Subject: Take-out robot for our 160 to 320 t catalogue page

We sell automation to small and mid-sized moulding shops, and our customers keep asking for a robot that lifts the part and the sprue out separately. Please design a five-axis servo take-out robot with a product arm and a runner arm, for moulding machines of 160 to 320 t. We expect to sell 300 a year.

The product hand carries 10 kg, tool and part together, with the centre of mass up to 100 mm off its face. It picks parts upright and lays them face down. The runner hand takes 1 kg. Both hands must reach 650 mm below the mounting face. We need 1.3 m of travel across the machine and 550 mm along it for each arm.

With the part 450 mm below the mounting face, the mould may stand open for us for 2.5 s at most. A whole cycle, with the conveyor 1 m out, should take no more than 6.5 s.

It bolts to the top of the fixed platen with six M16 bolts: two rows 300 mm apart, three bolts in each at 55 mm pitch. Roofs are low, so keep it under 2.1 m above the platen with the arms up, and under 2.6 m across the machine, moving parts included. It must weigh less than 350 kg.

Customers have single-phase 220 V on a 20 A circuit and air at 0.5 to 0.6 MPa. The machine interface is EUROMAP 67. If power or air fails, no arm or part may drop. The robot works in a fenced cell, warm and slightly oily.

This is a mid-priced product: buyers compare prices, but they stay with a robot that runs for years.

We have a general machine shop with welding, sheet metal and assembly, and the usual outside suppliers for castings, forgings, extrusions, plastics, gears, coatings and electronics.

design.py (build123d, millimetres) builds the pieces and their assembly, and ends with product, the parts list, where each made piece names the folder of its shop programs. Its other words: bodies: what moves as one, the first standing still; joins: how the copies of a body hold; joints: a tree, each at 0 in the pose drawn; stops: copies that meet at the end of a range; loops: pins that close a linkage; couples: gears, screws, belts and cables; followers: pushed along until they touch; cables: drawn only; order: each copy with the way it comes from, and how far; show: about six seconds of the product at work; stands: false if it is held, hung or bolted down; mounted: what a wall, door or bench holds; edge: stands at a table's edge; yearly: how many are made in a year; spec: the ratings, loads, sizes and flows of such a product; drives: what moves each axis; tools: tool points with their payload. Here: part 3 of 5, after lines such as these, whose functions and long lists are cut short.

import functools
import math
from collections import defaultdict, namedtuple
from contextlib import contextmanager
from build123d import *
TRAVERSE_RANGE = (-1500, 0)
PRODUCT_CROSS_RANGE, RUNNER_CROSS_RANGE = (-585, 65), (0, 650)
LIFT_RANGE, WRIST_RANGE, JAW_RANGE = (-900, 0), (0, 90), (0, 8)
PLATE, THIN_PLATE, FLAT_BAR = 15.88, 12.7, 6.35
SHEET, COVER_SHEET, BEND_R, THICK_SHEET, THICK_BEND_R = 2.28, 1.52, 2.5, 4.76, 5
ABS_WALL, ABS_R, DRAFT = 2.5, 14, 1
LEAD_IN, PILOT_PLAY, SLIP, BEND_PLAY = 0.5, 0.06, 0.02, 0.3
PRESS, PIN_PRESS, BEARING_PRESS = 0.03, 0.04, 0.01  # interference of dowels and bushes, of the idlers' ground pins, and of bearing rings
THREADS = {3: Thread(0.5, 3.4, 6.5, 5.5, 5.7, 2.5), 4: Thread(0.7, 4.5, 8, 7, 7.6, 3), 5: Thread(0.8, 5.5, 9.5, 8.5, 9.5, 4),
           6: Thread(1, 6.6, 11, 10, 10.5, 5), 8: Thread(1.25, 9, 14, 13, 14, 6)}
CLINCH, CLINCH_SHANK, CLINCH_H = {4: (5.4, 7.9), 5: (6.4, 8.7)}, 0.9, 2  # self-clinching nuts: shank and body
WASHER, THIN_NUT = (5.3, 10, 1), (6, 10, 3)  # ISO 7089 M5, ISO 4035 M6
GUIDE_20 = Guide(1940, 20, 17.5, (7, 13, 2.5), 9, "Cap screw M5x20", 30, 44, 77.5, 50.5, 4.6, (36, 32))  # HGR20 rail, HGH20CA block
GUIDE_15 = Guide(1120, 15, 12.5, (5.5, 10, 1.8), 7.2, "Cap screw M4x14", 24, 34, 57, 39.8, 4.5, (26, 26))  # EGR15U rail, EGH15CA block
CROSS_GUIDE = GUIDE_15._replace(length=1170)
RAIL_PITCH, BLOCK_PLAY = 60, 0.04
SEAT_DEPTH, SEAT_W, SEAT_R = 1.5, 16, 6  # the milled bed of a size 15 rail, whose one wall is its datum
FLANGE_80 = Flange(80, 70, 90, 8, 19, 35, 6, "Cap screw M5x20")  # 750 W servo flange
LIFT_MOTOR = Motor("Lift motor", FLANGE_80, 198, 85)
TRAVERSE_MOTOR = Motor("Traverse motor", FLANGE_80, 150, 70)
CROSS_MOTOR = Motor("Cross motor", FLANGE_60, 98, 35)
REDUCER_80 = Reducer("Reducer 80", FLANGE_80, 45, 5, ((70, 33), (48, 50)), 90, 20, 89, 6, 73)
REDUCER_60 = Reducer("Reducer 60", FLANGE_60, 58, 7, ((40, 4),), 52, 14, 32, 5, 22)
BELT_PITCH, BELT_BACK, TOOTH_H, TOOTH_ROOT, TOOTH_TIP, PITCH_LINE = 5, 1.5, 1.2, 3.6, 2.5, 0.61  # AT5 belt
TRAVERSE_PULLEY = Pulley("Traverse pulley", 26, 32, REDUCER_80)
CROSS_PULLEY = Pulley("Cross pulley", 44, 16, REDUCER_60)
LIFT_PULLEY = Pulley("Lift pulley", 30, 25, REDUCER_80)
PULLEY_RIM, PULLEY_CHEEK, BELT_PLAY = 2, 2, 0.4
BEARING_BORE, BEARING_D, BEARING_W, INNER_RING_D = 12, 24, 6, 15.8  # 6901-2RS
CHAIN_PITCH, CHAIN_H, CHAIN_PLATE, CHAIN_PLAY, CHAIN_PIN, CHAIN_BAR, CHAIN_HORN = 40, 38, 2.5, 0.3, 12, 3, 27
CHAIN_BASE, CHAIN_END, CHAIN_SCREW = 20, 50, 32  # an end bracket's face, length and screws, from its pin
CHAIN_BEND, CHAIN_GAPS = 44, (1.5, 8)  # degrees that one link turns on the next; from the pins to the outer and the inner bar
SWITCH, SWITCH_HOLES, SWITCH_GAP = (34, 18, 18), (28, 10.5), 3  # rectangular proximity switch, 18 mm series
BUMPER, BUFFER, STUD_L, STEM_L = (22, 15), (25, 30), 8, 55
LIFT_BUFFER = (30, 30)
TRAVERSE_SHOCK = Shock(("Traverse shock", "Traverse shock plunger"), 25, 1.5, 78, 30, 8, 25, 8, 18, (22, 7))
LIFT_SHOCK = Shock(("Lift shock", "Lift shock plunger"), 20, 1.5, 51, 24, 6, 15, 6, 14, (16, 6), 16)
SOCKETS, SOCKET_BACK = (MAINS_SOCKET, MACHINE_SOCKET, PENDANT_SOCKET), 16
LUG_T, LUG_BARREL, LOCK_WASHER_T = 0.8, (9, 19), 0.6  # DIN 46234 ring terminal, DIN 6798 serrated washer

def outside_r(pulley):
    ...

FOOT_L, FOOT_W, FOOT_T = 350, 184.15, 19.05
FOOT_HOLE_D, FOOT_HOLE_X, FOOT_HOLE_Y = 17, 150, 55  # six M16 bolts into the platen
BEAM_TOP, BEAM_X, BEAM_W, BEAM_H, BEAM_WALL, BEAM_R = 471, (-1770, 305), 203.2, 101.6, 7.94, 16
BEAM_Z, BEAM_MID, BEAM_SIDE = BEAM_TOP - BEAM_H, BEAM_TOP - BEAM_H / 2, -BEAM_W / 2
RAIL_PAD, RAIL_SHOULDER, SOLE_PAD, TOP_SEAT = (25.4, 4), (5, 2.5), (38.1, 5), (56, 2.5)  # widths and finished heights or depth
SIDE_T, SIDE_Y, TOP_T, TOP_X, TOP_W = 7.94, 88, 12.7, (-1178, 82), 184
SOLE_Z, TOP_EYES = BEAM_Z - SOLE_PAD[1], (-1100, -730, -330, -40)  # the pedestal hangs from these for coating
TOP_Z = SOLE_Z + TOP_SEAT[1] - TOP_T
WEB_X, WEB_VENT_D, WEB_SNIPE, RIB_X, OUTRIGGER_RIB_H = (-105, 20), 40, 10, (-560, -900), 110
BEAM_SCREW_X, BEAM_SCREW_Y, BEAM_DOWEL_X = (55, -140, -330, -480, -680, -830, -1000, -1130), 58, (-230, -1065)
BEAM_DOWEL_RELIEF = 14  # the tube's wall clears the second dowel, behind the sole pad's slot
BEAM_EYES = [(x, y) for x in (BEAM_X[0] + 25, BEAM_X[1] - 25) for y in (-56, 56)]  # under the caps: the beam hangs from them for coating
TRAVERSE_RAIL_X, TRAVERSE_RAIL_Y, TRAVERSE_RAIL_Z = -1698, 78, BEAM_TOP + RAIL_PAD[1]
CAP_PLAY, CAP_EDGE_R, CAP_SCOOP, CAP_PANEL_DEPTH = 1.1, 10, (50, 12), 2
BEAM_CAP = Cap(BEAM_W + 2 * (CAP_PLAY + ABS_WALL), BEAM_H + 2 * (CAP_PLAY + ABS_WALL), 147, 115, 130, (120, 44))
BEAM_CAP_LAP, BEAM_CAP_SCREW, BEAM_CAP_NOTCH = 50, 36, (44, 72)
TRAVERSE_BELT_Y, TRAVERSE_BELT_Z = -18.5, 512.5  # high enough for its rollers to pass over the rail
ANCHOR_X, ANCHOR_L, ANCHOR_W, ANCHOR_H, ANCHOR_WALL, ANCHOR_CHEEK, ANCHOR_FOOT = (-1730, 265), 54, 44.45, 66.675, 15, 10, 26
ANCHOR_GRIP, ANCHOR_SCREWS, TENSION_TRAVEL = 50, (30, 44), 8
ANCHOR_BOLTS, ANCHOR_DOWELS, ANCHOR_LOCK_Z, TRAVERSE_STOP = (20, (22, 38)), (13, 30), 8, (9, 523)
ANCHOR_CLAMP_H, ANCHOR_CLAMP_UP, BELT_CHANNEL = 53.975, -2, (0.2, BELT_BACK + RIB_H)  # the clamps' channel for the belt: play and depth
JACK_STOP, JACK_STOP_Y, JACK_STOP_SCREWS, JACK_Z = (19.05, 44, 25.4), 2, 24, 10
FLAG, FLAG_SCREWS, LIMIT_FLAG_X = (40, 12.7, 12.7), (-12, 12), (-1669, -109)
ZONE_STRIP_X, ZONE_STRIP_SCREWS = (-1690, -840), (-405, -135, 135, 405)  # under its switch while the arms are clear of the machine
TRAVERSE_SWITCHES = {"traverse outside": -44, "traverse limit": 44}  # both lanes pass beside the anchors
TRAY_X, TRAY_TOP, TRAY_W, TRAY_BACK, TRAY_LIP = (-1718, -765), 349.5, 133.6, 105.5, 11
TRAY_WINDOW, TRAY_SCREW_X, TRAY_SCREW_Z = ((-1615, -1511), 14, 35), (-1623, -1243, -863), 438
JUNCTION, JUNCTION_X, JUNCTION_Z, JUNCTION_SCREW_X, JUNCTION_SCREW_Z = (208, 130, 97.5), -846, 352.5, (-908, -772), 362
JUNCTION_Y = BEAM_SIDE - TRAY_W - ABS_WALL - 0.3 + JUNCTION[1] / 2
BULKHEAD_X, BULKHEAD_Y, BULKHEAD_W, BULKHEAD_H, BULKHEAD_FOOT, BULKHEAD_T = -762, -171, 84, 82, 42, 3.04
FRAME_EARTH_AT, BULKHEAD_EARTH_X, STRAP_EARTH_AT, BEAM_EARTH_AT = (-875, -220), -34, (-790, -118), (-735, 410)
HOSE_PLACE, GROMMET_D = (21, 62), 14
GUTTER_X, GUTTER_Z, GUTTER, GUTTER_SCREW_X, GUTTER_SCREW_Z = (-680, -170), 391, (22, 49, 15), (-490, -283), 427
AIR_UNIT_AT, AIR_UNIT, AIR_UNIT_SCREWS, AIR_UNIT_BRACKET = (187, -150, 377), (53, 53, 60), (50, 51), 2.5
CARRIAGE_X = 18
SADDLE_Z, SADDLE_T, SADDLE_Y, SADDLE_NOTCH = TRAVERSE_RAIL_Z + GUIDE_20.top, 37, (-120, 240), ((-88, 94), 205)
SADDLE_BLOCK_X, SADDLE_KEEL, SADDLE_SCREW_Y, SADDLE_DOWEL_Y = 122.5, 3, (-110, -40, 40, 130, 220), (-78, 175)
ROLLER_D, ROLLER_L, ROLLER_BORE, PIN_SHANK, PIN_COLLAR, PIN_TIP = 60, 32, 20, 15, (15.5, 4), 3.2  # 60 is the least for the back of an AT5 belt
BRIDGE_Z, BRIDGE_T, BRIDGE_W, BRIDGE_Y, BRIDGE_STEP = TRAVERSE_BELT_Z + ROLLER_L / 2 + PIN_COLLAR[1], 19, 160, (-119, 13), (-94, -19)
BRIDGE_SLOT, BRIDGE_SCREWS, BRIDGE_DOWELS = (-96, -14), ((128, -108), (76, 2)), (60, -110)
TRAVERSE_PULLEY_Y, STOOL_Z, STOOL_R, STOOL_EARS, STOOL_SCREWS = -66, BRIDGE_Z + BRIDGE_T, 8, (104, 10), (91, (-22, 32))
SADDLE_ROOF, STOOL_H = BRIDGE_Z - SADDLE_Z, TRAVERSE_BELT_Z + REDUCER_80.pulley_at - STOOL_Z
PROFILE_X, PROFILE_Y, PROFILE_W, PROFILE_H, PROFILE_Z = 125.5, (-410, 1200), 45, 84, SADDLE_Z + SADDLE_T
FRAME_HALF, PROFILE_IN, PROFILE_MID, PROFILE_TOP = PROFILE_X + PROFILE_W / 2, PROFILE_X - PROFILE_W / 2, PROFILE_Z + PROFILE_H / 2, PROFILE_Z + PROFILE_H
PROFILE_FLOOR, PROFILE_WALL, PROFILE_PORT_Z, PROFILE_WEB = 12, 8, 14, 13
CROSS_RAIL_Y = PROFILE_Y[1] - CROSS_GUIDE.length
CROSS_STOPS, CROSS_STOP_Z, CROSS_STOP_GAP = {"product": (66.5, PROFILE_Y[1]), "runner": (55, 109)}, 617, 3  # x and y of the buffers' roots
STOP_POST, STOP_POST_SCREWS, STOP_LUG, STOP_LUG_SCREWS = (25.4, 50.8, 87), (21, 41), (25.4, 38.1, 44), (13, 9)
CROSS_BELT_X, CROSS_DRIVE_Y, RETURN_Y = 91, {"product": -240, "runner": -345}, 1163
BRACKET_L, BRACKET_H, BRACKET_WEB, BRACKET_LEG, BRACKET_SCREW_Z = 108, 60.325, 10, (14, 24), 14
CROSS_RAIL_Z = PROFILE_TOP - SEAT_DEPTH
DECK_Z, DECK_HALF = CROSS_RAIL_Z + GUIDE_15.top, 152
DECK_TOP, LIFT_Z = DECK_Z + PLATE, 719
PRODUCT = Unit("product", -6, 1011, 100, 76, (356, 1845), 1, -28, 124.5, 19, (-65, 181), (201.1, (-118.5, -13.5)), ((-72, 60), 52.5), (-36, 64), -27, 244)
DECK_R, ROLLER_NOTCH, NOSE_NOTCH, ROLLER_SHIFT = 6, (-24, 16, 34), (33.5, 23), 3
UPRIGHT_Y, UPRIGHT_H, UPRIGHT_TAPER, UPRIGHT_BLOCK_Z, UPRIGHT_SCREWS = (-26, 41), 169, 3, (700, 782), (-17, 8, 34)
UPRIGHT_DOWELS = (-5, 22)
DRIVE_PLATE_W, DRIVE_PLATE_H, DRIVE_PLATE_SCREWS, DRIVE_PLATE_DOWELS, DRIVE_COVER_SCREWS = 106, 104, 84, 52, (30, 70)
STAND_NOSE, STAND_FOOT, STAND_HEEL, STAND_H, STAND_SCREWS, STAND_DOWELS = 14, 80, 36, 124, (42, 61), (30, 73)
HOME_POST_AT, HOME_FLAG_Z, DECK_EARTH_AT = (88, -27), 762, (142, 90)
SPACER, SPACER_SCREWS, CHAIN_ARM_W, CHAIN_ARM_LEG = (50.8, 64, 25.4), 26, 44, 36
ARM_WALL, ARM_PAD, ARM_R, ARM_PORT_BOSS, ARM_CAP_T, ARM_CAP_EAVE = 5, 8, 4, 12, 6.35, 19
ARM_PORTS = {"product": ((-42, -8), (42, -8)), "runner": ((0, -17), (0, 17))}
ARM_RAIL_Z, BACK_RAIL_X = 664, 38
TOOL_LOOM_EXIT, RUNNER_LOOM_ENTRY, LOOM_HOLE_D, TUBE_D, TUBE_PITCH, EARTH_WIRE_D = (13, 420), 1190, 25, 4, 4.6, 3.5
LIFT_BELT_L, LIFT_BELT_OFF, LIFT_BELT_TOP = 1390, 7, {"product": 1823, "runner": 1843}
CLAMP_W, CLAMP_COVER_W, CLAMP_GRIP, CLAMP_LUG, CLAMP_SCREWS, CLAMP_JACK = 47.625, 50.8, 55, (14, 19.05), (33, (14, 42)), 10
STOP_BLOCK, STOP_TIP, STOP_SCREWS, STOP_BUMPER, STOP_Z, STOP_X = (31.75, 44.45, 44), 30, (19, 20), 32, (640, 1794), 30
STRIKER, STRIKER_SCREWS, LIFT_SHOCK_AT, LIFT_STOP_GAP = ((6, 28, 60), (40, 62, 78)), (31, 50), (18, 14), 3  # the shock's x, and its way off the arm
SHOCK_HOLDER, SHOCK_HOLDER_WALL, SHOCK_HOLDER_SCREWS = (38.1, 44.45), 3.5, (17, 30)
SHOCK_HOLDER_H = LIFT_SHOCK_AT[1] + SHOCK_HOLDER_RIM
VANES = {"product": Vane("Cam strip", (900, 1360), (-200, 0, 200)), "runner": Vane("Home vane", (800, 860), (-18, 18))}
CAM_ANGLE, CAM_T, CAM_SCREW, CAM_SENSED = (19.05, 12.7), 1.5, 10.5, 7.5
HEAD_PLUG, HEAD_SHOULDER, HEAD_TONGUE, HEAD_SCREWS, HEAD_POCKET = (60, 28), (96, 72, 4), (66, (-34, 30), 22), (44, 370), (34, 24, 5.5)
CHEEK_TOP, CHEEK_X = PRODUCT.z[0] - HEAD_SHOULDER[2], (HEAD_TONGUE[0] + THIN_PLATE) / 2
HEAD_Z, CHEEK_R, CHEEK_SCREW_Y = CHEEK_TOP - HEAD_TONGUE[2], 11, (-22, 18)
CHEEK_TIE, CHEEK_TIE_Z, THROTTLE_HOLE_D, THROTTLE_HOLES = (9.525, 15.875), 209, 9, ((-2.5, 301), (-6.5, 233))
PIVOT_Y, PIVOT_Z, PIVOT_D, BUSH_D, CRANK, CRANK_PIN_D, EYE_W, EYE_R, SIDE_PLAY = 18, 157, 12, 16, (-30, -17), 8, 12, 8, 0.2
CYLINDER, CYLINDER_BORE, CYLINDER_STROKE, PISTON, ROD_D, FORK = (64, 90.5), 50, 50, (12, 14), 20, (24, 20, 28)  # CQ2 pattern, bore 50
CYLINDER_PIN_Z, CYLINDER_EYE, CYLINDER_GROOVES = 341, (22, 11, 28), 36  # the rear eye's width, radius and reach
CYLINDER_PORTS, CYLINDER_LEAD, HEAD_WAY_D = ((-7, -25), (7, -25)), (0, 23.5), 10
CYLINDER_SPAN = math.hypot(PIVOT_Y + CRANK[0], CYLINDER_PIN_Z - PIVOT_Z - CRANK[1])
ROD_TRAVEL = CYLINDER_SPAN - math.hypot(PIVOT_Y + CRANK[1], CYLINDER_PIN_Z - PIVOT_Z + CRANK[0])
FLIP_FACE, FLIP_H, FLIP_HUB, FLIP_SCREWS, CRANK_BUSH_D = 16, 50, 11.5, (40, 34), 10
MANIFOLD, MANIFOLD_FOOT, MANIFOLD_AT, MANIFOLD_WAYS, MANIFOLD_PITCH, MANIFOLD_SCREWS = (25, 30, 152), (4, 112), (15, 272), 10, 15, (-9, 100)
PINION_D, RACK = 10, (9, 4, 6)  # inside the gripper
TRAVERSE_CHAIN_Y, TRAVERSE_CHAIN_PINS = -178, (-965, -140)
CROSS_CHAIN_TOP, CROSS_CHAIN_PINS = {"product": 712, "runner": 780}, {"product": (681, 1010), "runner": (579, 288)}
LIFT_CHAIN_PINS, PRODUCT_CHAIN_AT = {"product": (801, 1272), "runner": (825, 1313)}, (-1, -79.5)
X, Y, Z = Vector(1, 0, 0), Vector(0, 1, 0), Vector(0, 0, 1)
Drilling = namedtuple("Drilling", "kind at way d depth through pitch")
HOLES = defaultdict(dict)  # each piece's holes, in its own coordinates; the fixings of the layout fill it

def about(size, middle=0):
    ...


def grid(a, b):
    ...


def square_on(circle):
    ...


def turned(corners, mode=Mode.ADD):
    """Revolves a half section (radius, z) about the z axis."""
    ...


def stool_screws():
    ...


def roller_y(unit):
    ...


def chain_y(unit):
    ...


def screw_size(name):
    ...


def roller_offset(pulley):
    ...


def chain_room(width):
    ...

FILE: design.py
def make_pinion():
    with BuildPart() as pinion:
        turned([(0, 10.15), (PINION_D / 2 - 0.05, 10.15), (PINION_D / 2 - 0.05, 10.15 + RACK[2]), (2, 10.15 + RACK[2]), (2, 22), (0, 22)])
    return pinion.part


# ================================================================ Layout: where each copy sits, what fastens it, and in which order
PLACES, WHERE, BODIES, PUTS, EARTHS = defaultdict(list), {}, defaultdict(list), {}, {}
JOINS, JOINTS, STOPS, COUPLES, FOLLOWERS, LOOPS, DRIVES, CHAINS, STEPS = [], [], [], [], [], [], [], [], [[]]
CARRIAGE = Vector(CARRIAGE_X, 0, 0)
Servo = namedtuple("Servo", "pulley fit_motor meshes")


def at(origin, z=Z, x=None):
    return Plane(origin, x_dir=x or (Y if abs(z.X) > 0.9 else X), z_dir=z)


def xyz(vector):
    return [round(c, 4) + 0.0 for c in vector]


def spots(place, points, z=0):
    return [place.from_local_coords((a, b, z)) for a, b in points]


def copy(name, place, body):
    PLACES[name].append(place)
    label = f"{name}-{len(PLACES[name])}"
    WHERE[label] = name, place, body
    BODIES[body].append(label)
    return label


def step(labels, way=None, travel=120):
    """way: where the copies come from, a list of moves from their place outward, or "threaded" for what is fed in."""
    how = {"in_place": way} if isinstance(way, str) else {"path": list(map(xyz, way))} if isinstance(way, list) else {"from": xyz(way), "travel": travel} if way else {}
    STEPS[-1].append({"put": labels, **how})


def put(name, place, body, way=None, travel=120):
    label = copy(name, place, body)
    step([label], way, travel)
    PUTS[label] = STEPS[-1], STEPS[-1][-1]
    return label


@contextmanager
def bench(name, way, travel=120):
    """What is put inside is built aside, and goes in as one."""
    STEPS.append([])
    yield
    steps = STEPS.pop()
    STEPS[-1].append({"group": name, "steps": steps})
    step(["@" + name], way, travel)


def drill(label, kind, point, way, d, depth, through=False, pitch=None):
    name, place, _ = WHERE[label]
    start, along = place.to_local_coords(point), place.to_local_coords(place.origin + way)
    ends = sorted(tuple(round(c + 0.003, 1) + 0.0 for c in p) for p in (start, start + along * (depth if through else 1)))
    known = HOLES[name].get(key := (kind, d, *ends))
    if not known or known.depth < depth:
        HOLES[name][key] = Drilling(kind, tuple(xyz(start)), tuple(xyz(along)), d, round(depth, 2), through, pitch)


def tap(label, point, way, d, engaged, wall=None):
    """A thread through the wall, or a blind one that runs 1.5 pitches past the screw's tip."""
    drill(label, "tap", point, way, d, wall or math.ceil(2 * (engaged + 1.5 * THREADS[d].pitch)) / 2, bool(wall), THREADS[d].pitch)


def clinch(sheet, point, way, d, thickness):
    """A nut in the far face of a thin sheet; it is pressed in before the sheet goes onto the robot."""
    (steps, entry), group = PUTS[sheet], WHERE[sheet][0].lower() + " with nuts"
    drill(sheet, "press", point, way, CLINCH[d][0], thickness, True)
    nut = copy(f"Clinch nut M{d}", at(point + way * thickness, way), WHERE[sheet][2])
    join(nut, sheet, "press")
    if entry["put"] == [sheet]:
        steps.insert(steps.index(entry), {"group": group, "steps": [{"put": [sheet]}]})
        entry["put"] = ["@" + group]
    steps[steps.index(entry) - 1]["steps"].append({"put": [nut], "from": xyz(way), "travel": 5})


def screws(name, points, way, stack, into, wall=None, sunk=0, travel=0, take_up=0):
    """Screws that enter at the points, pass the stack of (copy, thickness) and hold in the copy given as into. None stands for a washer, a slot or a gap.
    take_up: how much further a tensioning screw can be turned in."""
    d, length = screw_size(name)
    grip = sum(t for _, t in stack)
    for point in points:
        if sunk:
            drill(stack[0][0], "sunk", point - way * 0.2, way, THREADS[d].sunk, sunk + 0.2)
        for k, (part, t) in enumerate(stack):
            if part:
                drill(part, "clear", point + way * sum(t for _, t in stack[:k]), way, THREADS[d].clear, t, True)
        if wall and wall <= SHEET:
            clinch(into, point + way * grip, way, d, wall)
        else:
            tap(into, point + way * grip, way, d, length + sunk + take_up - grip, wall)
    step([copy(name, at(point + way * sunk, -way), WHERE[into][2]) for point in points], -way, travel or length + sunk + 2)


def earth(place, host, wall=None, name=None):
    """An earth point of its own: a serrated washer, a ring terminal and a screw. EARTHS keeps where the wire leaves the terminal."""
    body, out, stack = WHERE[host][2], place.z_dir, LOCK_WASHER_T + LUG_T
    put("Lock washer", place, body, out, 20)
    put("Earth lug", place.offset(LOCK_WASHER_T), body, out, 20)
    screws("Button screw M5x6" if wall else "Button screw M5x10", [place.origin + out * stack], -out, [(None, stack)], host, wall)
    EARTHS[name or WHERE[host][0]] = body, place.from_local_coords((LUG_BARREL[1], 0, LOCK_WASHER_T + 2.8)), place.x_dir


def arm_grommet(point, arm):
    drill(arm, "clear", point, -X, LOOM_HOLE_D, ARM_WALL, True)
    join(put("Arm grommet", at(point, X), WHERE[arm][2], X, 12), arm, "snap")


def dowels(d, length, points, out, host, wall=None):
    """Dowels that are pressed into the host, by half their length or through its wall. Gives the function that reams a piece to slip onto them;
    a slotted piece is reamed for the first alone."""
    inside = min(length / 2, wall or length)
    pins = [copy(f"Dowel {d}x{length}", at(point - out * inside, out), WHERE[host][2]) for point in points]
    step(pins, out, length + 4)
    for point, pin in zip(points, pins):
        drill(host, "seat", point, -out, d - PRESS, wall or inside + 2, bool(wall))
        join(pin, host, "press")

    def locate(piece, wall=None, above=0, slotted=False):
        for point in points[:1] if slotted else points:
            drill(piece, "seat", point + out * above, out, d + SLIP, wall or length - inside + 2, bool(wall))
    return locate


def cover_screws(name, points, way, cover, gap, into, wall=None):
    """Screws through a moulded wall; its draft lets their heads bear at the rim."""
    lift = THREADS[4].button / 2 * math.tan(math.radians(DRAFT))
    screws(name, [point - way * lift for point in points], way, [(cover, ABS_WALL + lift), (None, gap)], into, wall)


def stud(name, point, way, into, wall=None, d=6):
    """A bumper or stem that is screwed in by its own stud; way points out of the face."""
    tap(into, point, -way, d, STUD_L, wall)
    return put(name, at(point, way), WHERE[into][2], way, STUD_L + 0.5)


def join(a, b, how):
    JOINS.append([a, b, how])


def joint(name, kind, on, moves, point, axis, **more):
    JOINTS.append({"name": name, "type": kind, "on": on, "moves": moves, "at": xyz(point), "axis": xyz(axis), **more})


def rail(guide, name, place, host, wall, under=()):
    label = put(name, place, WHERE[host][2], place.z_dir, 40)
    points = spots(place, [(x, 0) for x in range(guide.length % RAIL_PITCH // 2, guide.length, RAIL_PITCH)], guide.h)
    screws(guide.screw, points, -place.z_dir, [(label, guide.h), *under], host, wall, guide.h - guide.grip)


def guide_block(guide, name, place, carrier, thickness, screw, sunk=0):
    label = put(name, place, WHERE[carrier][2], -place.z_dir, 40)
    screws(screw, spots(place, grid(*guide.holes), guide.top + thickness), -place.z_dir, [(carrier, thickness)], label, sunk=sunk)


def switch(place, host):
    label = put("Proximity switch", place, WHERE[host][2], place.z_dir, 30)
    screws("Cap screw M3x20", spots(place, [(0, y) for y in about(SWITCH_HOLES[1])], SWITCH[2]), -place.z_dir, [(label, SWITCH[2])], host, sunk=3.2)


def flag(place, host, wall, name="Flag", fixings=FLAG_SCREWS):
    label = put(name, place, WHERE[host][2], place.z_dir, 30)
    screws("Cap screw M4x16", spots(place, [(x, 0) for x in fixings], FLAG[2]), -place.z_dir, [(label, FLAG[2])], host, wall, 4.5)


def dog(place, host, wall):
    """The block that holds the traverse belt's jack screw."""
    label = put("Jack stop", place, WHERE[host][2], place.z_dir, 30)
    screws("Cap screw M6x25", spots(place, [(0, y) for y in about(JACK_STOP_SCREWS)], JACK_STOP[2]), -place.z_dir, [(label, JACK_STOP[2])], host, wall, 7.5)
    return label


def shock_absorber(shock, name, place, host, pressed=0, wall=None):
    """A hydraulic buffer that is screwed in up to its collar. Gives the function that names the copy which strikes it."""
    body, out = WHERE[host][2], place.z_dir
    drill(host, "tap", place.origin, -out, shock.d, wall or shock.length + 2 * shock.pitch, bool(wall), shock.pitch)
    case, plunger = copy(shock.names[0], place, body), copy(shock.names[1], place.offset(-pressed), name)
    step([case, plunger], out, shock.length + 2)
    joint(name, "slide", body, name, place.origin, -out, range=[0 - pressed, round(shock.stroke - pressed, 2)])
    return lambda striker: FOLLOWERS.append({"joint": name, "between": [plunger, striker], "toward": -1})


def idler(name, wheel, pin, span, place, host, thickness):
    """A wheel with two bearings pressed in by their outer rings and a sleeve between the inner ones. It slips onto a pin that is pressed into the host's face."""
    body, out, inner = WHERE[host][2], place.z_dir, place.offset(PIN_COLLAR[1])
    drill(host, "seat", place.origin, -out, BEARING_BORE, thickness, True)
    join(put(pin, place, body, out, 30), host, "press")

    def bearing(z, way):
        rings = [copy("Bearing outer ring", inner.offset(z), name), copy("Bearing inner ring", inner.offset(z), body)]
        step(rings, way, 20)
        join(rings[0], label, "press")
    with bench(name, out, span + 15):
        label = put(wheel, inner, name)
        bearing(0, -out)
        put(f"Sleeve {span - 2 * BEARING_W}", inner.offset(BEARING_W), body, out, span)
        bearing(span - BEARING_W, out)
    put("E-clip", inner.offset(span + 0.05), body, [place.x_dir * -14, out * 10])
    joint(name, "hinge", body, name, inner.origin, out)
    return label


def servo(name, place, body, pulley, motor, fasten, turn, rating):
    """Reducer, keyed pulley and motor of one axis. turn: +1 if the pulley turns right-handed about its shaft as the axis advances."""
    reducer, f, out = pulley.reducer, motor.flange, place.z_dir
    wheel, rotor = name + " pulley", name + " rotor"
    case, output, hub = (copy(reducer.name + part, place, on) for part, on in (("", body), (" output", wheel), (" input", rotor)))
    step([case, output, hub], -out)
    fasten(case, spots(place, square_on(reducer.circle)))
    seat = place.offset(reducer.pulley_at)
    label = put(pulley.name, seat, wheel, out, 45)
    key_top = reducer.shaft / 2 + reducer.key / 2 - 0.5
    tap(label, seat.origin + seat.x_dir * outside_r(pulley), -seat.x_dir, 4, 0, outside_r(pulley) - key_top)
    put("Set screw M4x5", at(seat.origin + seat.x_dir * (key_top + 5), seat.x_dir), wheel, [seat.x_dir * (outside_r(pulley) + PULLEY_RIM + 1 - key_top), out * 70])
    joint(wheel, "hinge", body, wheel, seat.origin, out)

    def fit_motor():
        flange = place.offset(-reducer.length)
        stator, shaft = copy(motor.name, flange, body), copy(motor.name + " rotor", flange, rotor)
        step([stator, shaft], -out, f.shaft_l + 10)
        screws(f.screw, spots(flange, square_on(f.circle), -f.thick), out, [(stator, f.thick)], case)
        joint(rotor, "hinge", body, rotor, flange.origin, out)
        COUPLES.append({"follows": rotor, "drive": wheel, "ratio": reducer.ratio, "between": [hub, output], "unit": True})
        DRIVES.append({"joint": name, "by": [stator, shaft], **rating})

    def meshes(belt):
        COUPLES.append({"follows": wheel, "drive": name, "ratio": turn * 360 / (pulley.teeth * BELT_PITCH), "between": [label, belt]})
    return Servo(label, fit_motor, meshes)


def rating(torque, pulley, speed, **more):
    """Belt pull in N from the motor's rated torque in N m, at 90% efficiency; the drive limits it to twice that, which the belt's teeth bear."""
    pull = round(0.9 * torque * pulley.reducer.ratio * 2000 * math.pi / (pulley.teeth * BELT_PITCH))
    return {"rated": pull, "peak": 2 * pull, "speed": speed, **more}


def rolls_on(name, roller, belt, axis, turn):
    COUPLES.append({"follows": name, "drive": axis, "ratio": turn * 360 / (math.pi * ROLLER_D), "between": [roller, belt], "friction": True})


Chain = namedtuple("Chain", "name width links start way over radius reach joint stroke axis on to shortens")  # shortens: the run that the stroke uses up


def chain_pins(chain, value):
    """The pins (along, over) of a cable chain with its axis at the value: one pitch apart on two straights and a half circle."""
    def path(t, bow):
        angle = min(max(t - bow, 0) / chain.radius, math.pi)
        return min(t, bow) + chain.radius * math.sin(angle) - max(t - bow - math.pi * chain.radius, 0), chain.radius * (1 - math.cos(angle))
    reach, bow = chain.reach + value * chain.way.dot(chain.axis), chain.links * CHAIN_PITCH / 2
    for _ in range(12):
        t, pins = 0, [(0, 0)]
        for _ in range(chain.links):
            for _ in range(5):
                t += CHAIN_PITCH - math.dist(path(t, bow), pins[-1])
            pins.append(path(t, bow))
        bow += (reach - pins[-1][0]) / 2
    return pins


def chain_headings(chain, value):
    pins = chain_pins(chain, value)
    return [abs(math.degrees(math.atan2(b[1] - a[1], b[0] - a[0]))) for a, b in zip(pins, pins[1:])]


def pin_bends(chain, value):
    headings = chain_headings(chain, value)
    return [b - a for a, b in zip([0] + headings, headings + [180])]


@functools.lru_cache
def working_pins(chain):
    """The first and the last pin that turn within the stroke; the links beyond them stay straight, with their end bracket."""
    turning = [k for value in chain.stroke for k, bend in enumerate(pin_bends(chain, value)) if bend > 0.001]
    return min(turning), max(turning)


def chain_members(chain):
    """The body of each link; those that never turn ride with their end bracket"""
    first, last = working_pins(chain)
    return [chain.on if k < first else chain.to if k >= last else f"{chain.name} {k + 1}" for k in range(chain.links)]


def chain_bends(chain, value):
    """How far each working link is turned on the pin that it hangs from."""
    (first, last), bends = working_pins(chain), pin_bends(chain, value)[chain.shortens == "foot":]
    return dict(zip(chain_members(chain)[first:last], bends[first:last]))


def chain_places(chain):
    """The place of the fixed end, of each link and of the moving end."""
    pins = chain_pins(chain, 0)
    return [at(chain.start + chain.way * a + chain.over * b, chain.way * math.sin(h) - chain.over * math.cos(h), chain.way * math.cos(h) + chain.over * math.sin(h))
            for (a, b), h in zip(pins[:1] + pins, map(math.radians, [0, *chain_headings(chain, 0), 180]))]


def links_on(chain, bodies):
    links = enumerate(zip(chain_members(chain), chain_places(chain)[1:]))
    return [copy(f"Chain {chain.width} {'inner' if k % 2 else 'outer'} link", place, body) for k, (body, place) in links if body in bodies]

def chain_end(chain, way, screw, host, wall=None, under=()):
    place, body = chain_places(chain)[0 if way < 0 else -1], WHERE[host][2]
    end = copy(f"Chain {chain.width} {'foot' if way < 0 else 'head'}", place, body)
    step([end, *links_on(chain, [body])], -place.z_dir, 25)
    points = spots(place, [(way * CHAIN_SCREW, y) for y in about(chain_room(chain.width) - 12)], CHAIN_BASE - CHAIN_BAR)
    screws(screw, points, place.z_dir, [(end, CHAIN_BAR), *under], host, wall)


def chain_links(chain):
    """The working links hang from one end, and a pin at the other closes the loop."""
    CHAINS.append(chain)
    (first, last), bends, way = working_pins(chain), chain_bends(chain, 0), -1 if chain.shortens == "foot" else 1
    for link in links_on(chain, bends):
        step([link], "threaded")
    bodies, pins, axis = [chain.on, *bends, chain.to][::way], chain_places(chain)[first + 1:last + 2][::way], chain.way.cross(chain.over) * way
    for on, name, pin in zip(bodies, bodies[1:-1], pins):
        joint(name, "hinge", on, name, pin.origin, axis, range=[round(-bends[name] - 0.5, 1), round(CHAIN_BEND - bends[name], 1)], limp=True)
    LOOPS.append({"between": bodies[-2:], "at": xyz(pins[-1].origin), "axis": xyz(axis)})


def unit_origin(unit, z=0):
    return CARRIAGE + (0, unit.y, z)


def arm_origin(unit, z=0):
    return CARRIAGE + (unit.x, unit.y, z)


def cross_chain(unit):
    (fixed, moving), top = CROSS_CHAIN_PINS[unit.name], CROSS_CHAIN_TOP[unit.name]
    links, stroke, shortens = (15, PRODUCT_CROSS_RANGE, "foot") if unit is PRODUCT else (19, RUNNER_CROSS_RANGE, "head")
    return Chain(f"{unit.name} cross chain", 52, links, CARRIAGE + (unit.lane, fixed, PROFILE_Z + CHAIN_BASE), Y, Z, (top - PROFILE_Z) / 2 - CHAIN_BASE,
                 moving - fixed, f"{unit.name} cross", stroke, Y, "carriage", f"{unit.name} carriage", shortens)


def lift_chain(unit):
    fixed, moving = LIFT_CHAIN_PINS[unit.name]
    post, arm = unit.tab[0], unit.x + unit.w / 2 + SHEET
    if unit is PRODUCT:
        post, arm = post - SPACER[0], unit.x + PRODUCT_CHAIN_AT[0]
    return Chain(f"{unit.name} lift chain", 68 if unit is PRODUCT else 38, 21, unit_origin(unit, fixed) + (post - CHAIN_BASE, chain_y(unit), 0), Z, -X,
                 (post - arm) / 2 - CHAIN_BASE, moving - fixed, f"{unit.name} lift", LIFT_RANGE, Z, f"{unit.name} carriage", f"{unit.name} arm", "foot")


TRAVERSE_CHAIN = Chain("traverse chain", 88, 32, Vector(TRAVERSE_CHAIN_PINS[0], TRAVERSE_CHAIN_Y, TRAY_TOP + CHAIN_BASE), -X, Z, (PROFILE_Z - TRAY_TOP) / 2 - CHAIN_BASE,
                       TRAVERSE_CHAIN_PINS[0] - TRAVERSE_CHAIN_PINS[1], "traverse", TRAVERSE_RANGE, X, "frame", "carriage", "head")


def build_beam():
    """Two sole pads and two rail pads are stitch-welded to the tube, by turns above and below, and milled afterwards."""
    beam = put("Beam", at((0, 0, BEAM_MID)), "frame")
    soles = {y: put("Sole pad", at((0, y, BEAM_Z)), "frame", -Z, 30) for y in about(2 * BEAM_SCREW_Y)}
    beds = {y: put("Rail pad", at((TRAVERSE_RAIL_X + GUIDE_20.length / 2, y, BEAM_TOP), Z, way), "frame", Z, 30) for y, way in zip(about(2 * TRAVERSE_RAIL_Y), (-X, X))}
    for flat in (*soles.values(), *beds.values()):
        join(flat, beam, "weld")
    for x, y in BEAM_EYES:
        for z, way in ((BEAM_Z, Z), (BEAM_TOP, -Z)):
            drill(beam, "clear", Vector(x, y, z), way, THREADS[6].clear, BEAM_WALL, True)
    return beam, soles, beds


def build_frame():
    """The pedestal is MIG-welded, faced and powder-coated; the beam is dowelled and screwed onto its bare seats, which also earth it."""
    foot = put("Foot", Plane.XY, "frame")
    for x in about(2 * FOOT_HOLE_X):
        for y in (-FOOT_HOLE_Y, 0, FOOT_HOLE_Y):
            drill(foot, "clear", Vector(x, y, FOOT_T), -Z, FOOT_HOLE_D, FOOT_T, True)
    webs = [put("Pedestal web", at((x, 0, TOP_Z)), "frame", Z) for x in WEB_X]
    sides = [put("Pedestal side", at((0, y, FOOT_T)), "frame", Y * (y / abs(y))) for y in about(2 * SIDE_Y - SIDE_T)]
    ribs = [put("Pedestal rib", at((x, 0, TOP_Z)), "frame", Z) for x in RIB_X]
    top = put("Top plate", at((0, 0, TOP_Z)), "frame", Z)
    for a, b in [(foot, p) for p in webs + sides] + [(side, p) for side in sides for p in webs + ribs + [top]]:
        join(a, b, "weld")
    for x in TOP_EYES:
        drill(top, "clear", Vector(x, 0, TOP_Z), Z, THREADS[6].clear, TOP_T, True)
    locate = dowels(8, 24, [Vector(x, BEAM_SCREW_Y, SOLE_Z) for x in BEAM_DOWEL_X], Z, top, SOLE_Z - TOP_Z)
    with bench("beam", Z):
        beam, soles, beds = build_beam()
    locate(soles[BEAM_SCREW_Y], SOLE_PAD[1], slotted=True)
    locate(beam, BEAM_WALL, SOLE_PAD[1], slotted=True)
    drill(beam, "clear", Vector(BEAM_DOWEL_X[1], BEAM_SCREW_Y, BEAM_Z), Z, BEAM_DOWEL_RELIEF, BEAM_WALL, True)
    for x in BEAM_SCREW_X:
        for y, sole in soles.items():
            screws("Cap screw M8x25", [Vector(x, y, TOP_Z)], Z, [(top, SOLE_Z - TOP_Z), (sole, SOLE_PAD[1])], beam, BEAM_WALL, travel=150)
    for y, bed in beds.items():
        rail(GUIDE_20, "Traverse rail", at((TRAVERSE_RAIL_X, y, TRAVERSE_RAIL_Z)), beam, BEAM_WALL, [(bed, RAIL_PAD[1])])
    for x in LIMIT_FLAG_X:
        flag(at((x, TRAVERSE_SWITCHES["traverse limit"], BEAM_TOP)), beam, BEAM_WALL)
    flag(at((sum(ZONE_STRIP_X) / 2, TRAVERSE_SWITCHES["traverse outside"], BEAM_TOP)), beam, BEAM_WALL, "Zone strip", ZONE_STRIP_SCREWS)
    return beam


def build_traverse_drive(saddle):
    """The drive is screwed down from above, and comes off that way with the carriage on its rails. A jack screw slides the stool to tension the belt."""
    axis, flange, top = CARRIAGE + (0, TRAVERSE_PULLEY_Y, STOOL_Z), STOOL_Z - PROFILE_Z, Z * STOOL_H
    locate = dowels(6, 16, [CARRIAGE + (x, BRIDGE_DOWELS[1], PROFILE_Z) for x in about(BRIDGE_DOWELS[0])], Z, saddle)
    with bench("roller bridge", Z):
        bridge = put("Roller bridge", at(CARRIAGE + Z * BRIDGE_Z), "carriage")
        for k, x in enumerate(about(2 * roller_offset(TRAVERSE_PULLEY)), 1):
            place = at(CARRIAGE + (x, TRAVERSE_BELT_Y - BELT_BACK - ROLLER_D / 2, BRIDGE_Z), -Z, Y)
            idler(f"traverse roller {k}", "Roller", "Roller pin", ROLLER_L, place, bridge, BRIDGE_T)
    locate(bridge, flange)
    screws("Cap screw M6x25", [CARRIAGE + (x, y, STOOL_Z) for span, y in BRIDGE_SCREWS for x in about(span)], -Z, [(bridge, flange)], saddle)
    with bench("traverse reducer", Z):
        stool = put("Stool", at(axis), "carriage")
        drill(stool, "seat", axis + top, -Z, REDUCER_80.nose[0][0], STOOL_H, True)

        def fasten(case, points):
            screws("Cap screw M6x40", [p - top for p in points], Z, [(stool, STOOL_H)], case, sunk=6.5)
        drive = servo("traverse", at(axis + top, -Z, X), "carriage", TRAVERSE_PULLEY, TRAVERSE_MOTOR, fasten, 1, rating(2.39, TRAVERSE_PULLEY, 1300))
    seats = spots(at(axis), stool_screws(), STOOL_EARS[1])
    step([copy("Washer M5", at(seat), "carriage") for seat in seats], Z, 100)
    screws("Cap screw M5x20", [seat + Z * WASHER[2] for seat in seats], -Z, [(None, WASHER[2] + STOOL_EARS[1])], bridge, BRIDGE_T)
    jack = dog(at(CARRIAGE + (0, JACK_STOP_Y, STOOL_Z), Z, Y), bridge, flange)
    mouth = CARRIAGE + (0, JACK_STOP_Y + JACK_STOP[0] / 2, STOOL_Z + JACK_Z)
    tap(jack, mouth, -Y, 6, 0, JACK_STOP[0])
    put("Set screw M6x45", at(axis + (0, FLANGE_80.square / 2 + 45, JACK_Z), Y), "carriage", Y, 50)
    put("Thin nut M6", at(mouth, Y), "carriage", Y, 20)
    return drive


def build_carriage():
    """Saddle, traverse drive and crosswise frame are built on a bench and run onto the rails from the pedestal's end."""
    saddle = put("Saddle", at(CARRIAGE + Z * SADDLE_Z), "carriage")
    for x, y in grid(2 * SADDLE_BLOCK_X, 2 * TRAVERSE_RAIL_Y):
        guide_block(GUIDE_20, "Traverse block", at(CARRIAGE + (x, y, TRAVERSE_RAIL_Z)), saddle, SADDLE_T, "Cap screw M5x25", 17)
    drive = build_traverse_drive(saddle)
    for y in TRAVERSE_SWITCHES.values():
        switch(at(CARRIAGE + (-FRAME_HALF, y, BEAM_TOP + FLAG[2] + SWITCH_GAP + SWITCH_HOLES[0]), -X, -Z), saddle)
    # Either shock absorber stops the coasting carriage, 150 kg at 1.3 m/s or 127 J, with the blocks still on their rails
    shocks = [shock_absorber(TRAVERSE_SHOCK, f"traverse buffer {k}", at(CARRIAGE + out * FRAME_HALF + (0, *TRAVERSE_STOP), out), saddle) for k, out in enumerate((-X, X), 1)]
    profiles, (post_x, post_y) = {}, CROSS_STOPS["runner"]
    for side, name in ((-1, "Left profile"), (1, "Right profile")):
        line, root = CARRIAGE + X * (side * PROFILE_X), CARRIAGE + (side * post_x, post_y, 0)
        locate = dowels(8, 16, [line + (0, y, PROFILE_Z) for y in SADDLE_DOWEL_Y], Z, saddle)
        profile = profiles[side] = put(name, at(line + Z * PROFILE_MID), "carriage", Z)
        locate(profile, PROFILE_FLOOR, slotted=True)
        screws("Cap screw M8x40", [line + (0, y, SADDLE_Z - SADDLE_KEEL) for y in SADDLE_SCREW_Y], Z, [(saddle, SADDLE_T + SADDLE_KEEL)], profile, PROFILE_FLOOR, 12)
        rail(CROSS_GUIDE, "Cross rail", at(line + (0, CROSS_RAIL_Y, CROSS_RAIL_Z), Z, Y), profile, PROFILE_WALL - SEAT_DEPTH)
        post = put("Stop post", at(root + Z * PROFILE_Z), "carriage", Z)
        screws("Cap screw M8x60", [root + (0, -y, PROFILE_Z + STOP_POST[2]) for y in STOP_POST_SCREWS], -Z, [(post, STOP_POST[2])], saddle, sunk=43)
        stud("Buffer", root + Z * CROSS_STOP_Z, Y, post)
    return profiles, drive, shocks


def build_anchor(base, inward, beam):
    """Two dowels take the belt's pull and the buffer's blow, and a set screw locks each; four screws hold the anchor down."""
    locate = dowels(8, 24, [base + Y * y for y in ANCHOR_DOWELS], Z, beam, BEAM_WALL)
    anchor, wall = put("Belt anchor", at(base), "frame", Z, 60), (ANCHOR_L - 8) / 2
    locate(anchor)
    points = [base + (x, y, ANCHOR_FOOT) for x in about(ANCHOR_BOLTS[0]) for y in ANCHOR_BOLTS[1]]
    screws("Cap screw M6x35", points, -Z, [(anchor, ANCHOR_FOOT)], beam, BEAM_WALL, travel=90)
    for y in ANCHOR_DOWELS:
        mouth = base + (0, y, ANCHOR_LOCK_Z) - inward * (ANCHOR_L / 2)
        tap(anchor, mouth, inward, 6, 0, ANCHOR_L / 2)
        put("Set screw M6x20", at(mouth + inward * (wall - 20), -inward), "frame", -inward, 30)
    return anchor


def build_traverse_belt(beam, meshes, shocks):
    """The open belt is clamped to two fixed anchors, whose buffers meet the carriage's shock absorbers."""
    anchors = [build_anchor(Vector(x, TRAVERSE_BELT_Y, BEAM_TOP), inward, beam) for x, inward in zip(ANCHOR_X, (X, -X))]
    belt = put("Traverse belt", at((ANCHOR_X[0] - ANCHOR_GRIP / 2, TRAVERSE_BELT_Y, TRAVERSE_BELT_Z)), "frame", "threaded")
    put("Traverse belt loop", at(CARRIAGE + (0, TRAVERSE_PULLEY_Y, TRAVERSE_BELT_Z)), "carriage", "threaded")
    meshes(belt)
    for anchor, x, inward, struck_by in zip(anchors, ANCHOR_X, (X, -X), shocks):
        face = Vector(x, TRAVERSE_BELT_Y - BELT_BACK, TRAVERSE_BELT_Z + ANCHOR_CLAMP_UP)
        clamp = put("Anchor clamp", at(face), "frame", -Y, 20)
        points = [face + (a, BELT_CHANNEL[1] - PLATE, b) for a, b in grid(*ANCHOR_SCREWS)]
        screws("Cap screw M5x25", points, Y, [(clamp, PLATE)], anchor)
        struck_by(stud("Buffer", Vector(x, *TRAVERSE_STOP) + inward * (ANCHOR_L / 2), inward, anchor, ANCHOR_CHEEK))
    for mouth, out in ((BEAM_X[0] + BEAM_CAP_LAP, -X), (BEAM_X[1] - BEAM_CAP_LAP, X)):
        cap = put("Beam cap", at((mouth, 0, BEAM_MID), out, Z.cross(out)), "frame", out)
        lean = BEAM_CAP_SCREW * math.tan(math.radians(DRAFT))
        for way in (Y, -Y):
            point = Vector(mouth, 0, BEAM_MID) + out * BEAM_CAP_SCREW - way * (BEAM_CAP.w / 2 - lean)
            cover_screws("Button screw M4x10", [point], way, cap, CAP_PLAY - lean, beam, BEAM_WALL)


def build_beam_fittings(beam, profiles):
    tray = put("Beam tray", at((0, BEAM_SIDE, TRAY_TOP)), "frame", -Y)
    screws("Button screw M5x10", [Vector(x, BEAM_SIDE - SHEET, TRAY_SCREW_Z) for x in TRAY_SCREW_X], Y, [(tray, SHEET)], beam, BEAM_WALL)
    gutter = put("Gutter", at((0, BEAM_SIDE, GUTTER_Z)), "frame", -Y)
    screws("Button screw M5x10", [Vector(x, BEAM_SIDE - COVER_SHEET, GUTTER_SCREW_Z) for x in GUTTER_SCREW_X], Y, [(gutter, COVER_SHEET)], beam, BEAM_WALL)
    air = [copy(name, at(AIR_UNIT_AT), "frame") for name in ("Air unit", "Air knob", "Air drain", "Air gauge", "Air latch")]
    step(air, -Y, 40)
    points = [Vector(AIR_UNIT_AT[0] + x, BEAM_SIDE - AIR_UNIT_BRACKET, AIR_UNIT_AT[2] + AIR_UNIT_SCREWS[1]) for x in about(AIR_UNIT_SCREWS[0])]
    screws("Button screw M5x10", points, Y, [(air[0], AIR_UNIT_BRACKET)], beam, BEAM_WALL)
    corner = Vector(BULKHEAD_X, BULKHEAD_Y, TRAY_TOP)
    bulkhead = put("Bulkhead", at(corner), "frame", Z)
    screws("Button screw M4x8", [corner + (12 - BULKHEAD_FOOT, y, BULKHEAD_T) for y in about(BULKHEAD_W - 24)], -Z, [(bulkhead, BULKHEAD_T)], tray, SHEET)
    earth(at((*FRAME_EARTH_AT, TRAY_TOP)), tray, SHEET)
    earth(at((*STRAP_EARTH_AT, TRAY_TOP - SHEET), -Z, X), tray, SHEET, "strap")
    earth(at((BEAM_EARTH_AT[0], BEAM_SIDE, BEAM_EARTH_AT[1]), -Y, -Z), beam, BEAM_WALL)
    earth(at(corner + (BULKHEAD_EARTH_X, 0, BULKHEAD_T), Z, -X), bulkhead, BULKHEAD_T)
    drill(tray, "clear", corner + X * BULKHEAD_EARTH_X, -Z, THREADS[6].clear, SHEET, True)
    for socket in SOCKETS:
        place = at(corner + (0, *socket.at), X)
        shell = put(socket.name, place, "frame", X, 30)
        screws("Button screw M3x6", spots(place, grid(socket.screws, socket.screws), 3), -X, [(shell, 3)], bulkhead, BULKHEAD_T)
    join(put("Hose grommet", at(corner + (0, *HOSE_PLACE), X), "frame", X, 12), bulkhead, "snap")
    chain_end(TRAVERSE_CHAIN, -1, "Button screw M5x8", tray, SHEET)
    chain_end(TRAVERSE_CHAIN, 1, "Button screw M5x12", profiles[-1], PROFILE_FLOOR)
    cover = put("Junction cover", at((JUNCTION_X, JUNCTION_Y, JUNCTION_Z)), "frame", Z)
    face = JUNCTION_Y - JUNCTION[1] / 2 + (JUNCTION_SCREW_Z - JUNCTION_Z) * math.tan(math.radians(DRAFT))
    cover_screws("Button screw M4x8", [Vector(x, face, JUNCTION_SCREW_Z) for x in JUNCTION_SCREW_X], Y, cover, BEAM_SIDE - TRAY_W - face - ABS_WALL, tray, SHEET)
    chain_links(TRAVERSE_CHAIN)


def build_cross_drive(unit, profile):
    """Each crosswise motor lies under the control box, the product's with its end between the strands of the runner's belt."""
    out, name = X * unit.side, f"{unit.name} cross"
    face = CARRIAGE + (0, CROSS_DRIVE_Y[unit.name], PROFILE_MID) + out * (PROFILE_IN - BRACKET_WEB - BRACKET_LEG[1])
    with bench(name + " drive", Z):
        bracket = put("Drive bracket", at(face, out, Y), "carriage")
        drill(bracket, "seat", face, out, REDUCER_60.nose[0][0], BRACKET_WEB, True)

        def fasten(case, points):
            screws("Cap screw M5x12", [p + out * BRACKET_WEB for p in points], -out, [(bracket, BRACKET_WEB)], case, sunk=5.5)
        drive = servo(name, at(face, out, Z), "carriage", CROSS_PULLEY, CROSS_MOTOR, fasten, -unit.side, rating(1.27, CROSS_PULLEY, 1500))
        drive.fit_motor()
    points = [face + (0, y, z) for y, z in grid(BRACKET_L - BRACKET_LEG[0], 2 * BRACKET_SCREW_Z)]
    screws("Cap screw M6x45", points, out, [(bracket, BRACKET_WEB + BRACKET_LEG[1])], profile)
    return drive


def arm_rails(unit):
    """For each rail of an arm: a point on its seat, the way out of the arm, and the way its upright reaches."""
    rails = [(arm_origin(unit) + (SEAT_DEPTH - unit.w / 2, unit.rail_y, 0), -X, Y * unit.side)]
    return rails + [(arm_origin(unit) + (BACK_RAIL_X, unit.d / 2 - SEAT_DEPTH, 0), Y, X)] * (unit is PRODUCT)


def vane_switch_at(unit):
    """The switch on the upright. The runner's vane damps it while that arm is right up; the product arm's strip while its hand passes the tie bars."""
    return arm_origin(unit, DECK_TOP + UPRIGHT_H) + (-unit.w / 2 - SWITCH_GAP - SWITCH_HOLES[0], unit.side * (unit.d / 2 + CAM_SENSED), 0)


def drive_face(unit):
    return unit_origin(unit, LIFT_Z) + (unit.belt_x - REDUCER_80.pulley_at, unit.drive_y, 0)


def build_stop_lugs(unit, deck):
    """Two lugs under the deck meet their buffers end-on, just past the stroke; these give 15 before anything else comes near."""
    (spread, root), away = CROSS_STOPS[unit.name], Y * unit.side
    end = PRODUCT_CROSS_RANGE[1] if unit is PRODUCT else RUNNER_CROSS_RANGE[0]
    for x in about(2 * spread):
        place = at(CARRIAGE + (x, root - end, DECK_Z) - away * (BUFFER[1] + CROSS_STOP_GAP), Z, away.cross(Z))
        lug = put("Stop lug", place, WHERE[deck][2], -Z, 20)
        points = spots(place, [(a, -STOP_LUG_SCREWS[1]) for a in about(STOP_LUG_SCREWS[0])], PLATE)
        screws("Cap screw M6x25", points, -Z, [(deck, PLATE)], lug, sunk=6.5)


def build_deck(unit):
    """An arm's carriage with its guide blocks, rollers and braked drive."""
    body, lift, base = f"{unit.name} carriage", f"{unit.name} lift", unit_origin(unit, DECK_Z)
    deck = put(f"{unit.name.title()} deck", at(base), body)
    for x in about(2 * PROFILE_X):
        for y in unit.blocks:
            guide_block(GUIDE_15, "Block 15", at(unit_origin(unit, CROSS_RAIL_Z) + (x, y, 0), Z, Y), deck, PLATE, "Cap screw M4x16", 4.5)
    uprights = []
    for point, out, reach in arm_rails(unit):
        foot = point + out * (GUIDE_15.top + PLATE / 2)
        locate = dowels(6, 16, [foot + reach * a + Z * DECK_TOP for a in UPRIGHT_DOWELS], Z, deck, PLATE)
        uprights.append(put("Upright", at(foot + Z * DECK_TOP, reach.cross(Z), reach), body, Z))
        locate(uprights[-1])
        screws("Cap screw M6x20", [foot + reach * a + Z * DECK_Z for a in UPRIGHT_SCREWS], Z, [(deck, PLATE)], uprights[-1], sunk=8)
        for z in UPRIGHT_BLOCK_Z:
            guide_block(GUIDE_15, "Block 15", at(point + Z * z, out, Z), uprights[-1], PLATE, "Cap screw M4x20")
    switch(at(vane_switch_at(unit)), uprights[0])
    build_stop_lugs(unit, deck)
    line, away = unit_origin(unit) + (unit.belt_x + ROLLER_L / 2 - ROLLER_SHIFT + PIN_COLLAR[1], roller_y(unit), 0), Y * unit.side
    locate = dowels(6, 16, [line + (PLATE / 2, 0, DECK_TOP) + away * a for a in STAND_DOWELS], Z, deck, PLATE)
    with bench(f"{unit.name} rollers", Z):
        stand = put("Roller stand", at(line + (PLATE / 2, 0, DECK_TOP), away.cross(Z), away), body)
        locate(stand)
        rollers = [idler(f"{lift} roller {k}", "Roller", "Roller pin", ROLLER_L, at(line + Z * z, -X, Y), stand, PLATE)
                   for k, z in enumerate(about(2 * roller_offset(LIFT_PULLEY), LIFT_Z), 1)]
    screws("Cap screw M6x30", [line + (PLATE / 2, 0, DECK_Z) + away * a for a in STAND_SCREWS], Z, [(deck, PLATE)], stand)
    face = drive_face(unit)
    locate = dowels(6, 16, [face + (THIN_PLATE / 2, y, DECK_TOP - LIFT_Z) for y in about(DRIVE_PLATE_DOWELS)], Z, deck, PLATE)
    with bench(f"{unit.name} lift drive", [Z * 12, away * 120]):
        plate = put("Drive plate", at(face, X, Y), body)
        locate(plate)
        drill(plate, "seat", face, X, REDUCER_80.nose[0][0], THIN_PLATE, True)

        def fasten(case, points):
            screws("Cap screw M6x25", [p + X * THIN_PLATE for p in points], -X, [(plate, THIN_PLATE)], case)
        drive = servo(lift, at(face, X, Y), body, LIFT_PULLEY, LIFT_MOTOR, fasten, unit.side, rating(2.39, LIFT_PULLEY, 1500, brake=True))
        drive.fit_motor()
    screws("Cap screw M6x25", [face + (THIN_PLATE / 2, y, DECK_Z - LIFT_Z) for y in about(DRIVE_PLATE_SCREWS)], Z, [(deck, PLATE)], plate, sunk=6.5)
    earth(at(unit_origin(unit, DECK_TOP) + (DECK_EARTH_AT[0], chain_y(unit), 0) + away * DECK_EARTH_AT[1], Z, -away), deck)
    return deck, plate, uprights, drive.meshes, rollers


def build_lift_stops(unit, arm, upright):
    """The lower bumper or buffer meets the deck. Going down, the runner's upper bumper meets its upright, and a shock absorber on the product arm meets the striker."""
    body, (point, way, _) = f"{unit.name} arm", arm_rails(unit)[-1]
    stops = [("Bumper", BUMPER[1], tip, toward) for tip, toward in zip(STOP_Z, (Z, -Z))]
    if unit is PRODUCT:
        point += X * (STOP_X - BACK_RAIL_X)
        stops = [("Lift buffer", LIFT_BUFFER[1], DECK_Z - LIFT_STOP_GAP, Z)]
    for name, length, tip, toward in stops:
        place = at(point + way * SEAT_DEPTH + Z * tip - toward * length, way, toward.cross(way))
        stop = put("Stop block", place, body, way, 20)
        points = spots(place, [(x, -STOP_SCREWS[1]) for x in about(STOP_SCREWS[0])], STOP_BLOCK[2])
        screws("Cap screw M5x35", points, -way, [(stop, STOP_BLOCK[2])], arm, ARM_PAD, 16.5)
        stud(name, place.from_local_coords((0, 0, STOP_BUMPER)), toward, stop)
    if unit is PRODUCT:
        top = at(arm_origin(unit, DECK_TOP + UPRIGHT_H))
        striker = put("Striker", top, "product carriage", Y, 60)
        points = [(x, unit.d / 2 + GUIDE_15.top + PLATE / 2) for x in STRIKER_SCREWS]
        screws("Cap screw M6x25", spots(top, points, THIN_PLATE), -Z, [(striker, THIN_PLATE)], upright)
        tip = top.origin + (LIFT_SHOCK_AT[0], unit.d / 2, THIN_PLATE + LIFT_STOP_GAP - LIFT_RANGE[0])
        place = at(tip + Z * (LIFT_SHOCK.button[1] + LIFT_SHOCK.stroke + LIFT_SHOCK.nose + LIFT_SHOCK.collar), Y, X)
        with bench("lift shock", Y, 30):
            holder = put("Shock holder", place, body)
            struck_by = shock_absorber(LIFT_SHOCK, "product lift buffer", at(place.origin + Y * LIFT_SHOCK_AT[1], -Z), holder, wall=SHOCK_HOLDER[1])
        struck_by(striker)
        points = spots(place, [(SHOCK_HOLDER_SCREWS[0], y) for y in about(SHOCK_HOLDER_SCREWS[1], -SHOCK_HOLDER[1] / 2)], SHOCK_HOLDER_H)
        screws("Cap screw M6x25", points, -Y, [(holder, SHOCK_HOLDER_H)], arm, ARM_PAD, 10.5)


def build_arm(unit, upright, meshes, rollers):
    """The arm is run down into its blocks, then gets its stops and its belt."""
    body, lift, title, out = f"{unit.name} arm", f"{unit.name} lift", unit.name.title(), Y * unit.side
    with bench(body, Z, 500):
        arm = put(f"{title} arm", at(arm_origin(unit, unit.z[0])), body)
        for point, way, _ in arm_rails(unit):
            rail(GUIDE_15, "Rail 15", at(point + Z * ARM_RAIL_Z, way, Z), arm, ARM_PAD - SEAT_DEPTH)
        angle = VANES[unit.name]
        corner = arm_origin(unit, sum(angle.z) / 2) + (-unit.w / 2, unit.side * unit.d / 2, 0)
        strip = put(angle.name, at(corner, Z * unit.side, X), body, out, 30)
        screws("Button screw M4x8", [corner + (CAM_SCREW, unit.side * CAM_T, z) for z in angle.screws], -out, [(strip, CAM_T)], arm, ARM_PAD)
        top = arm_origin(unit, unit.z[1])
        cap = put(f"{title} arm cap", at(top), body, Z)
        screws("Button screw M5x16", [top + (x, y, ARM_CAP_T) for x, y in ARM_PORTS[unit.name]], -Z, [(cap, ARM_CAP_T)], arm)
    build_lift_stops(unit, arm, upright)
    line = unit_origin(unit) + (unit.belt_x, unit.side * unit.d / 2, 0)
    ends = [at(line + Z * (LIFT_BELT_TOP[unit.name] - a), out, way) for a, way in ((LIFT_BELT_L, Z), (0, -Z))]
    clamps = [put("Belt clamp", place, body, out, 30) for place in ends]
    belt = put("Lift belt", at(ends[0].origin + out * LIFT_BELT_OFF, Z.cross(-out), Z), body, "threaded")
    put(f"{title} belt loop", at(drive_face(unit) + X * REDUCER_80.pulley_at, Z.cross(-out), Z), f"{unit.name} carriage", "threaded")
    meshes(belt)
    for k, roller in enumerate(rollers, 1):
        rolls_on(f"{lift} roller {k}", roller, belt, lift, unit.side)
    for place, shift in zip(ends, (-TENSION_TRAVEL / 2, 0)):  # the arm hangs from the lower clamp, whose slots bear on its screws with their ends
        put("Clamp cover", place.offset(LIFT_BELT_OFF + BELT_BACK), body, out, 20)
        grip = LIFT_BELT_OFF + BELT_BACK + FLAT_BAR - BELT_CHANNEL[1]
        screws("Cap screw M5x20", spots(place, [(x + shift, y) for x in CLAMP_SCREWS[1] for y in about(CLAMP_SCREWS[0])], grip), -out, [(None, grip)], arm, ARM_PAD)
    gap = unit.z[1] - LIFT_BELT_TOP[unit.name] - 1 - CLAMP_LUG[0]  # the screw in the cap's eave draws the upper clamp up
    screws("Button screw M6x25", [line + out * CLAMP_JACK + Z * (unit.z[1] + ARM_CAP_T)], -Z, [(cap, ARM_CAP_T), (None, gap)], clamps[1], CLAMP_LUG[0])
    joint(lift, "slide", f"{unit.name} carriage", body, arm_rails(unit)[0][0] + Z * LIFT_Z, Z, range=list(LIFT_RANGE))
    return arm


WRIST_PIVOT = arm_origin(PRODUCT, PIVOT_Z) + Y * PIVOT_Y
CYLINDER_PLACE = at(arm_origin(PRODUCT, CYLINDER_PIN_Z), (arm_origin(PRODUCT, CYLINDER_PIN_Z) - WRIST_PIVOT - (0, *CRANK)).normalized(), X)
MANIFOLD_PLACE = at(arm_origin(PRODUCT) + (CHEEK_X + THIN_PLATE / 2, *MANIFOLD_AT))
WRIST_ENDS = ((WRIST_RANGE[1], -Z, -Y), (WRIST_RANGE[0], Y, Z))  # at each end: the way that the plate faces, and the way to its edge that meets the stops

def build_wrist_crank(head):
    """The cylinder swings on a pin in the head and its fork on the crank, so its rod bears no side load. It is piped before it is pinned."""
    eye, crank, half = CYLINDER_PLACE.origin, WRIST_PIVOT + (0, *CRANK), HEAD_TONGUE[0] / 2
    barrel, rod = copy("Cylinder", CYLINDER_PLACE, "wrist cylinder"), copy("Cylinder rod", CYLINDER_PLACE.offset(-CYLINDER_SPAN), "wrist rod")
    ports = [copy("Cylinder fitting", at(point, CYLINDER_PLACE.z_dir), "wrist cylinder") for point in spots(CYLINDER_PLACE, CYLINDER_PORTS, -CYLINDER_EYE[2])]
    step([barrel, rod, *ports], -Z)
    drill(head, "seat", eye + X * half, -X, PIVOT_D - PRESS, 2 * half, True)
    join(put("Dowel 12x60", at(eye - X * 30, X), "product arm", X, 70), head, "press")
    with bench("crank", -Z, 40):
        flip = put("Flip block", at(WRIST_PIVOT), "wrist")
        drill(flip, "seat", WRIST_PIVOT + X * (half - SIDE_PLAY), -X, PIVOT_D + SLIP, 2 * (half - SIDE_PLAY), True)
        drill(flip, "seat", crank + X * (EYE_W / 2), -X, CRANK_BUSH_D - PRESS, EYE_W, True)
        join(put("Crank bush", at(crank - X * (EYE_W / 2), X), "wrist", X, 40), flip, "press")
    put("Fork pin", at(crank - X * (FORK[0] / 2), X), "wrist rod", -X, 50)
    put("Fork clip", at(crank + X * (FORK[0] / 2 + 0.05), X), "wrist rod", -Y, 20)
    joint("wrist", "hinge", "product arm", "wrist", WRIST_PIVOT, -X, range=list(WRIST_RANGE))
    joint("wrist cylinder", "hinge", "product arm", "wrist cylinder", eye, X, range=[-2, 4])
    joint("wrist rod", "slide", "wrist cylinder", "wrist rod", crank, CYLINDER_PLACE.z_dir, range=[0, round(ROD_TRAVEL, 1)])
    LOOPS.append({"between": ["wrist rod", "wrist"], "at": xyz(crank), "axis": xyz(X)})
    # Upright, the thrust at 0.5 and 0.6 MPa has a lever of 29; 10 kg centred 100 off the plate ask 23 N m in the lift. Face down it pulls with 14
    DRIVES.append({"joint": "wrist", "by": [barrel, rod], "rated": 28, "peak": 34, "speed": 225})
    return flip


def build_wrist_cheeks(head):
    """Two cheeks on the head carry the pivot's bushes, and two ties join them below the cylinder."""
    axis, cheeks = arm_origin(PRODUCT), {}
    for side, name in ((-1, "left"), (1, "right")):
        out, middle = X * side, WRIST_PIVOT + X * (side * CHEEK_X)
        with bench(f"cheek {name}", out, 40):
            cheek = cheeks[side] = put("Wrist cheek", at(middle), "product arm")
            drill(cheek, "seat", middle + X * (THIN_PLATE / 2), -X, BUSH_D - PRESS, THIN_PLATE, True)
            join(put("Bush", at(middle - X * 6, X), "product arm", X, 20), cheek, "press")
        outside = axis + out * (CHEEK_X + THIN_PLATE / 2)
        screws("Button screw M6x25", [outside + (0, y, CYLINDER_PIN_Z) for y in CHEEK_SCREW_Y], -out, [(cheek, THIN_PLATE)], head)
        for y, z in THROTTLE_HOLES:
            drill(cheek, "clear", outside + (0, y, z), -out, THROTTLE_HOLE_D, THIN_PLATE, True)
    for edge, out in zip(HEAD_TONGUE[1], (-Y, Y)):
        middle = axis + (0, edge, CHEEK_TIE_Z) - out * (CHEEK_TIE[0] / 2)
        tie = put("Cheek tie", at(middle), "product arm", out, 30)
        for side, cheek in cheeks.items():
            screws("Button screw M4x25", [middle + X * (side * (CHEEK_X + THIN_PLATE / 2))], X * -side, [(cheek, THIN_PLATE)], tie)
    return cheeks
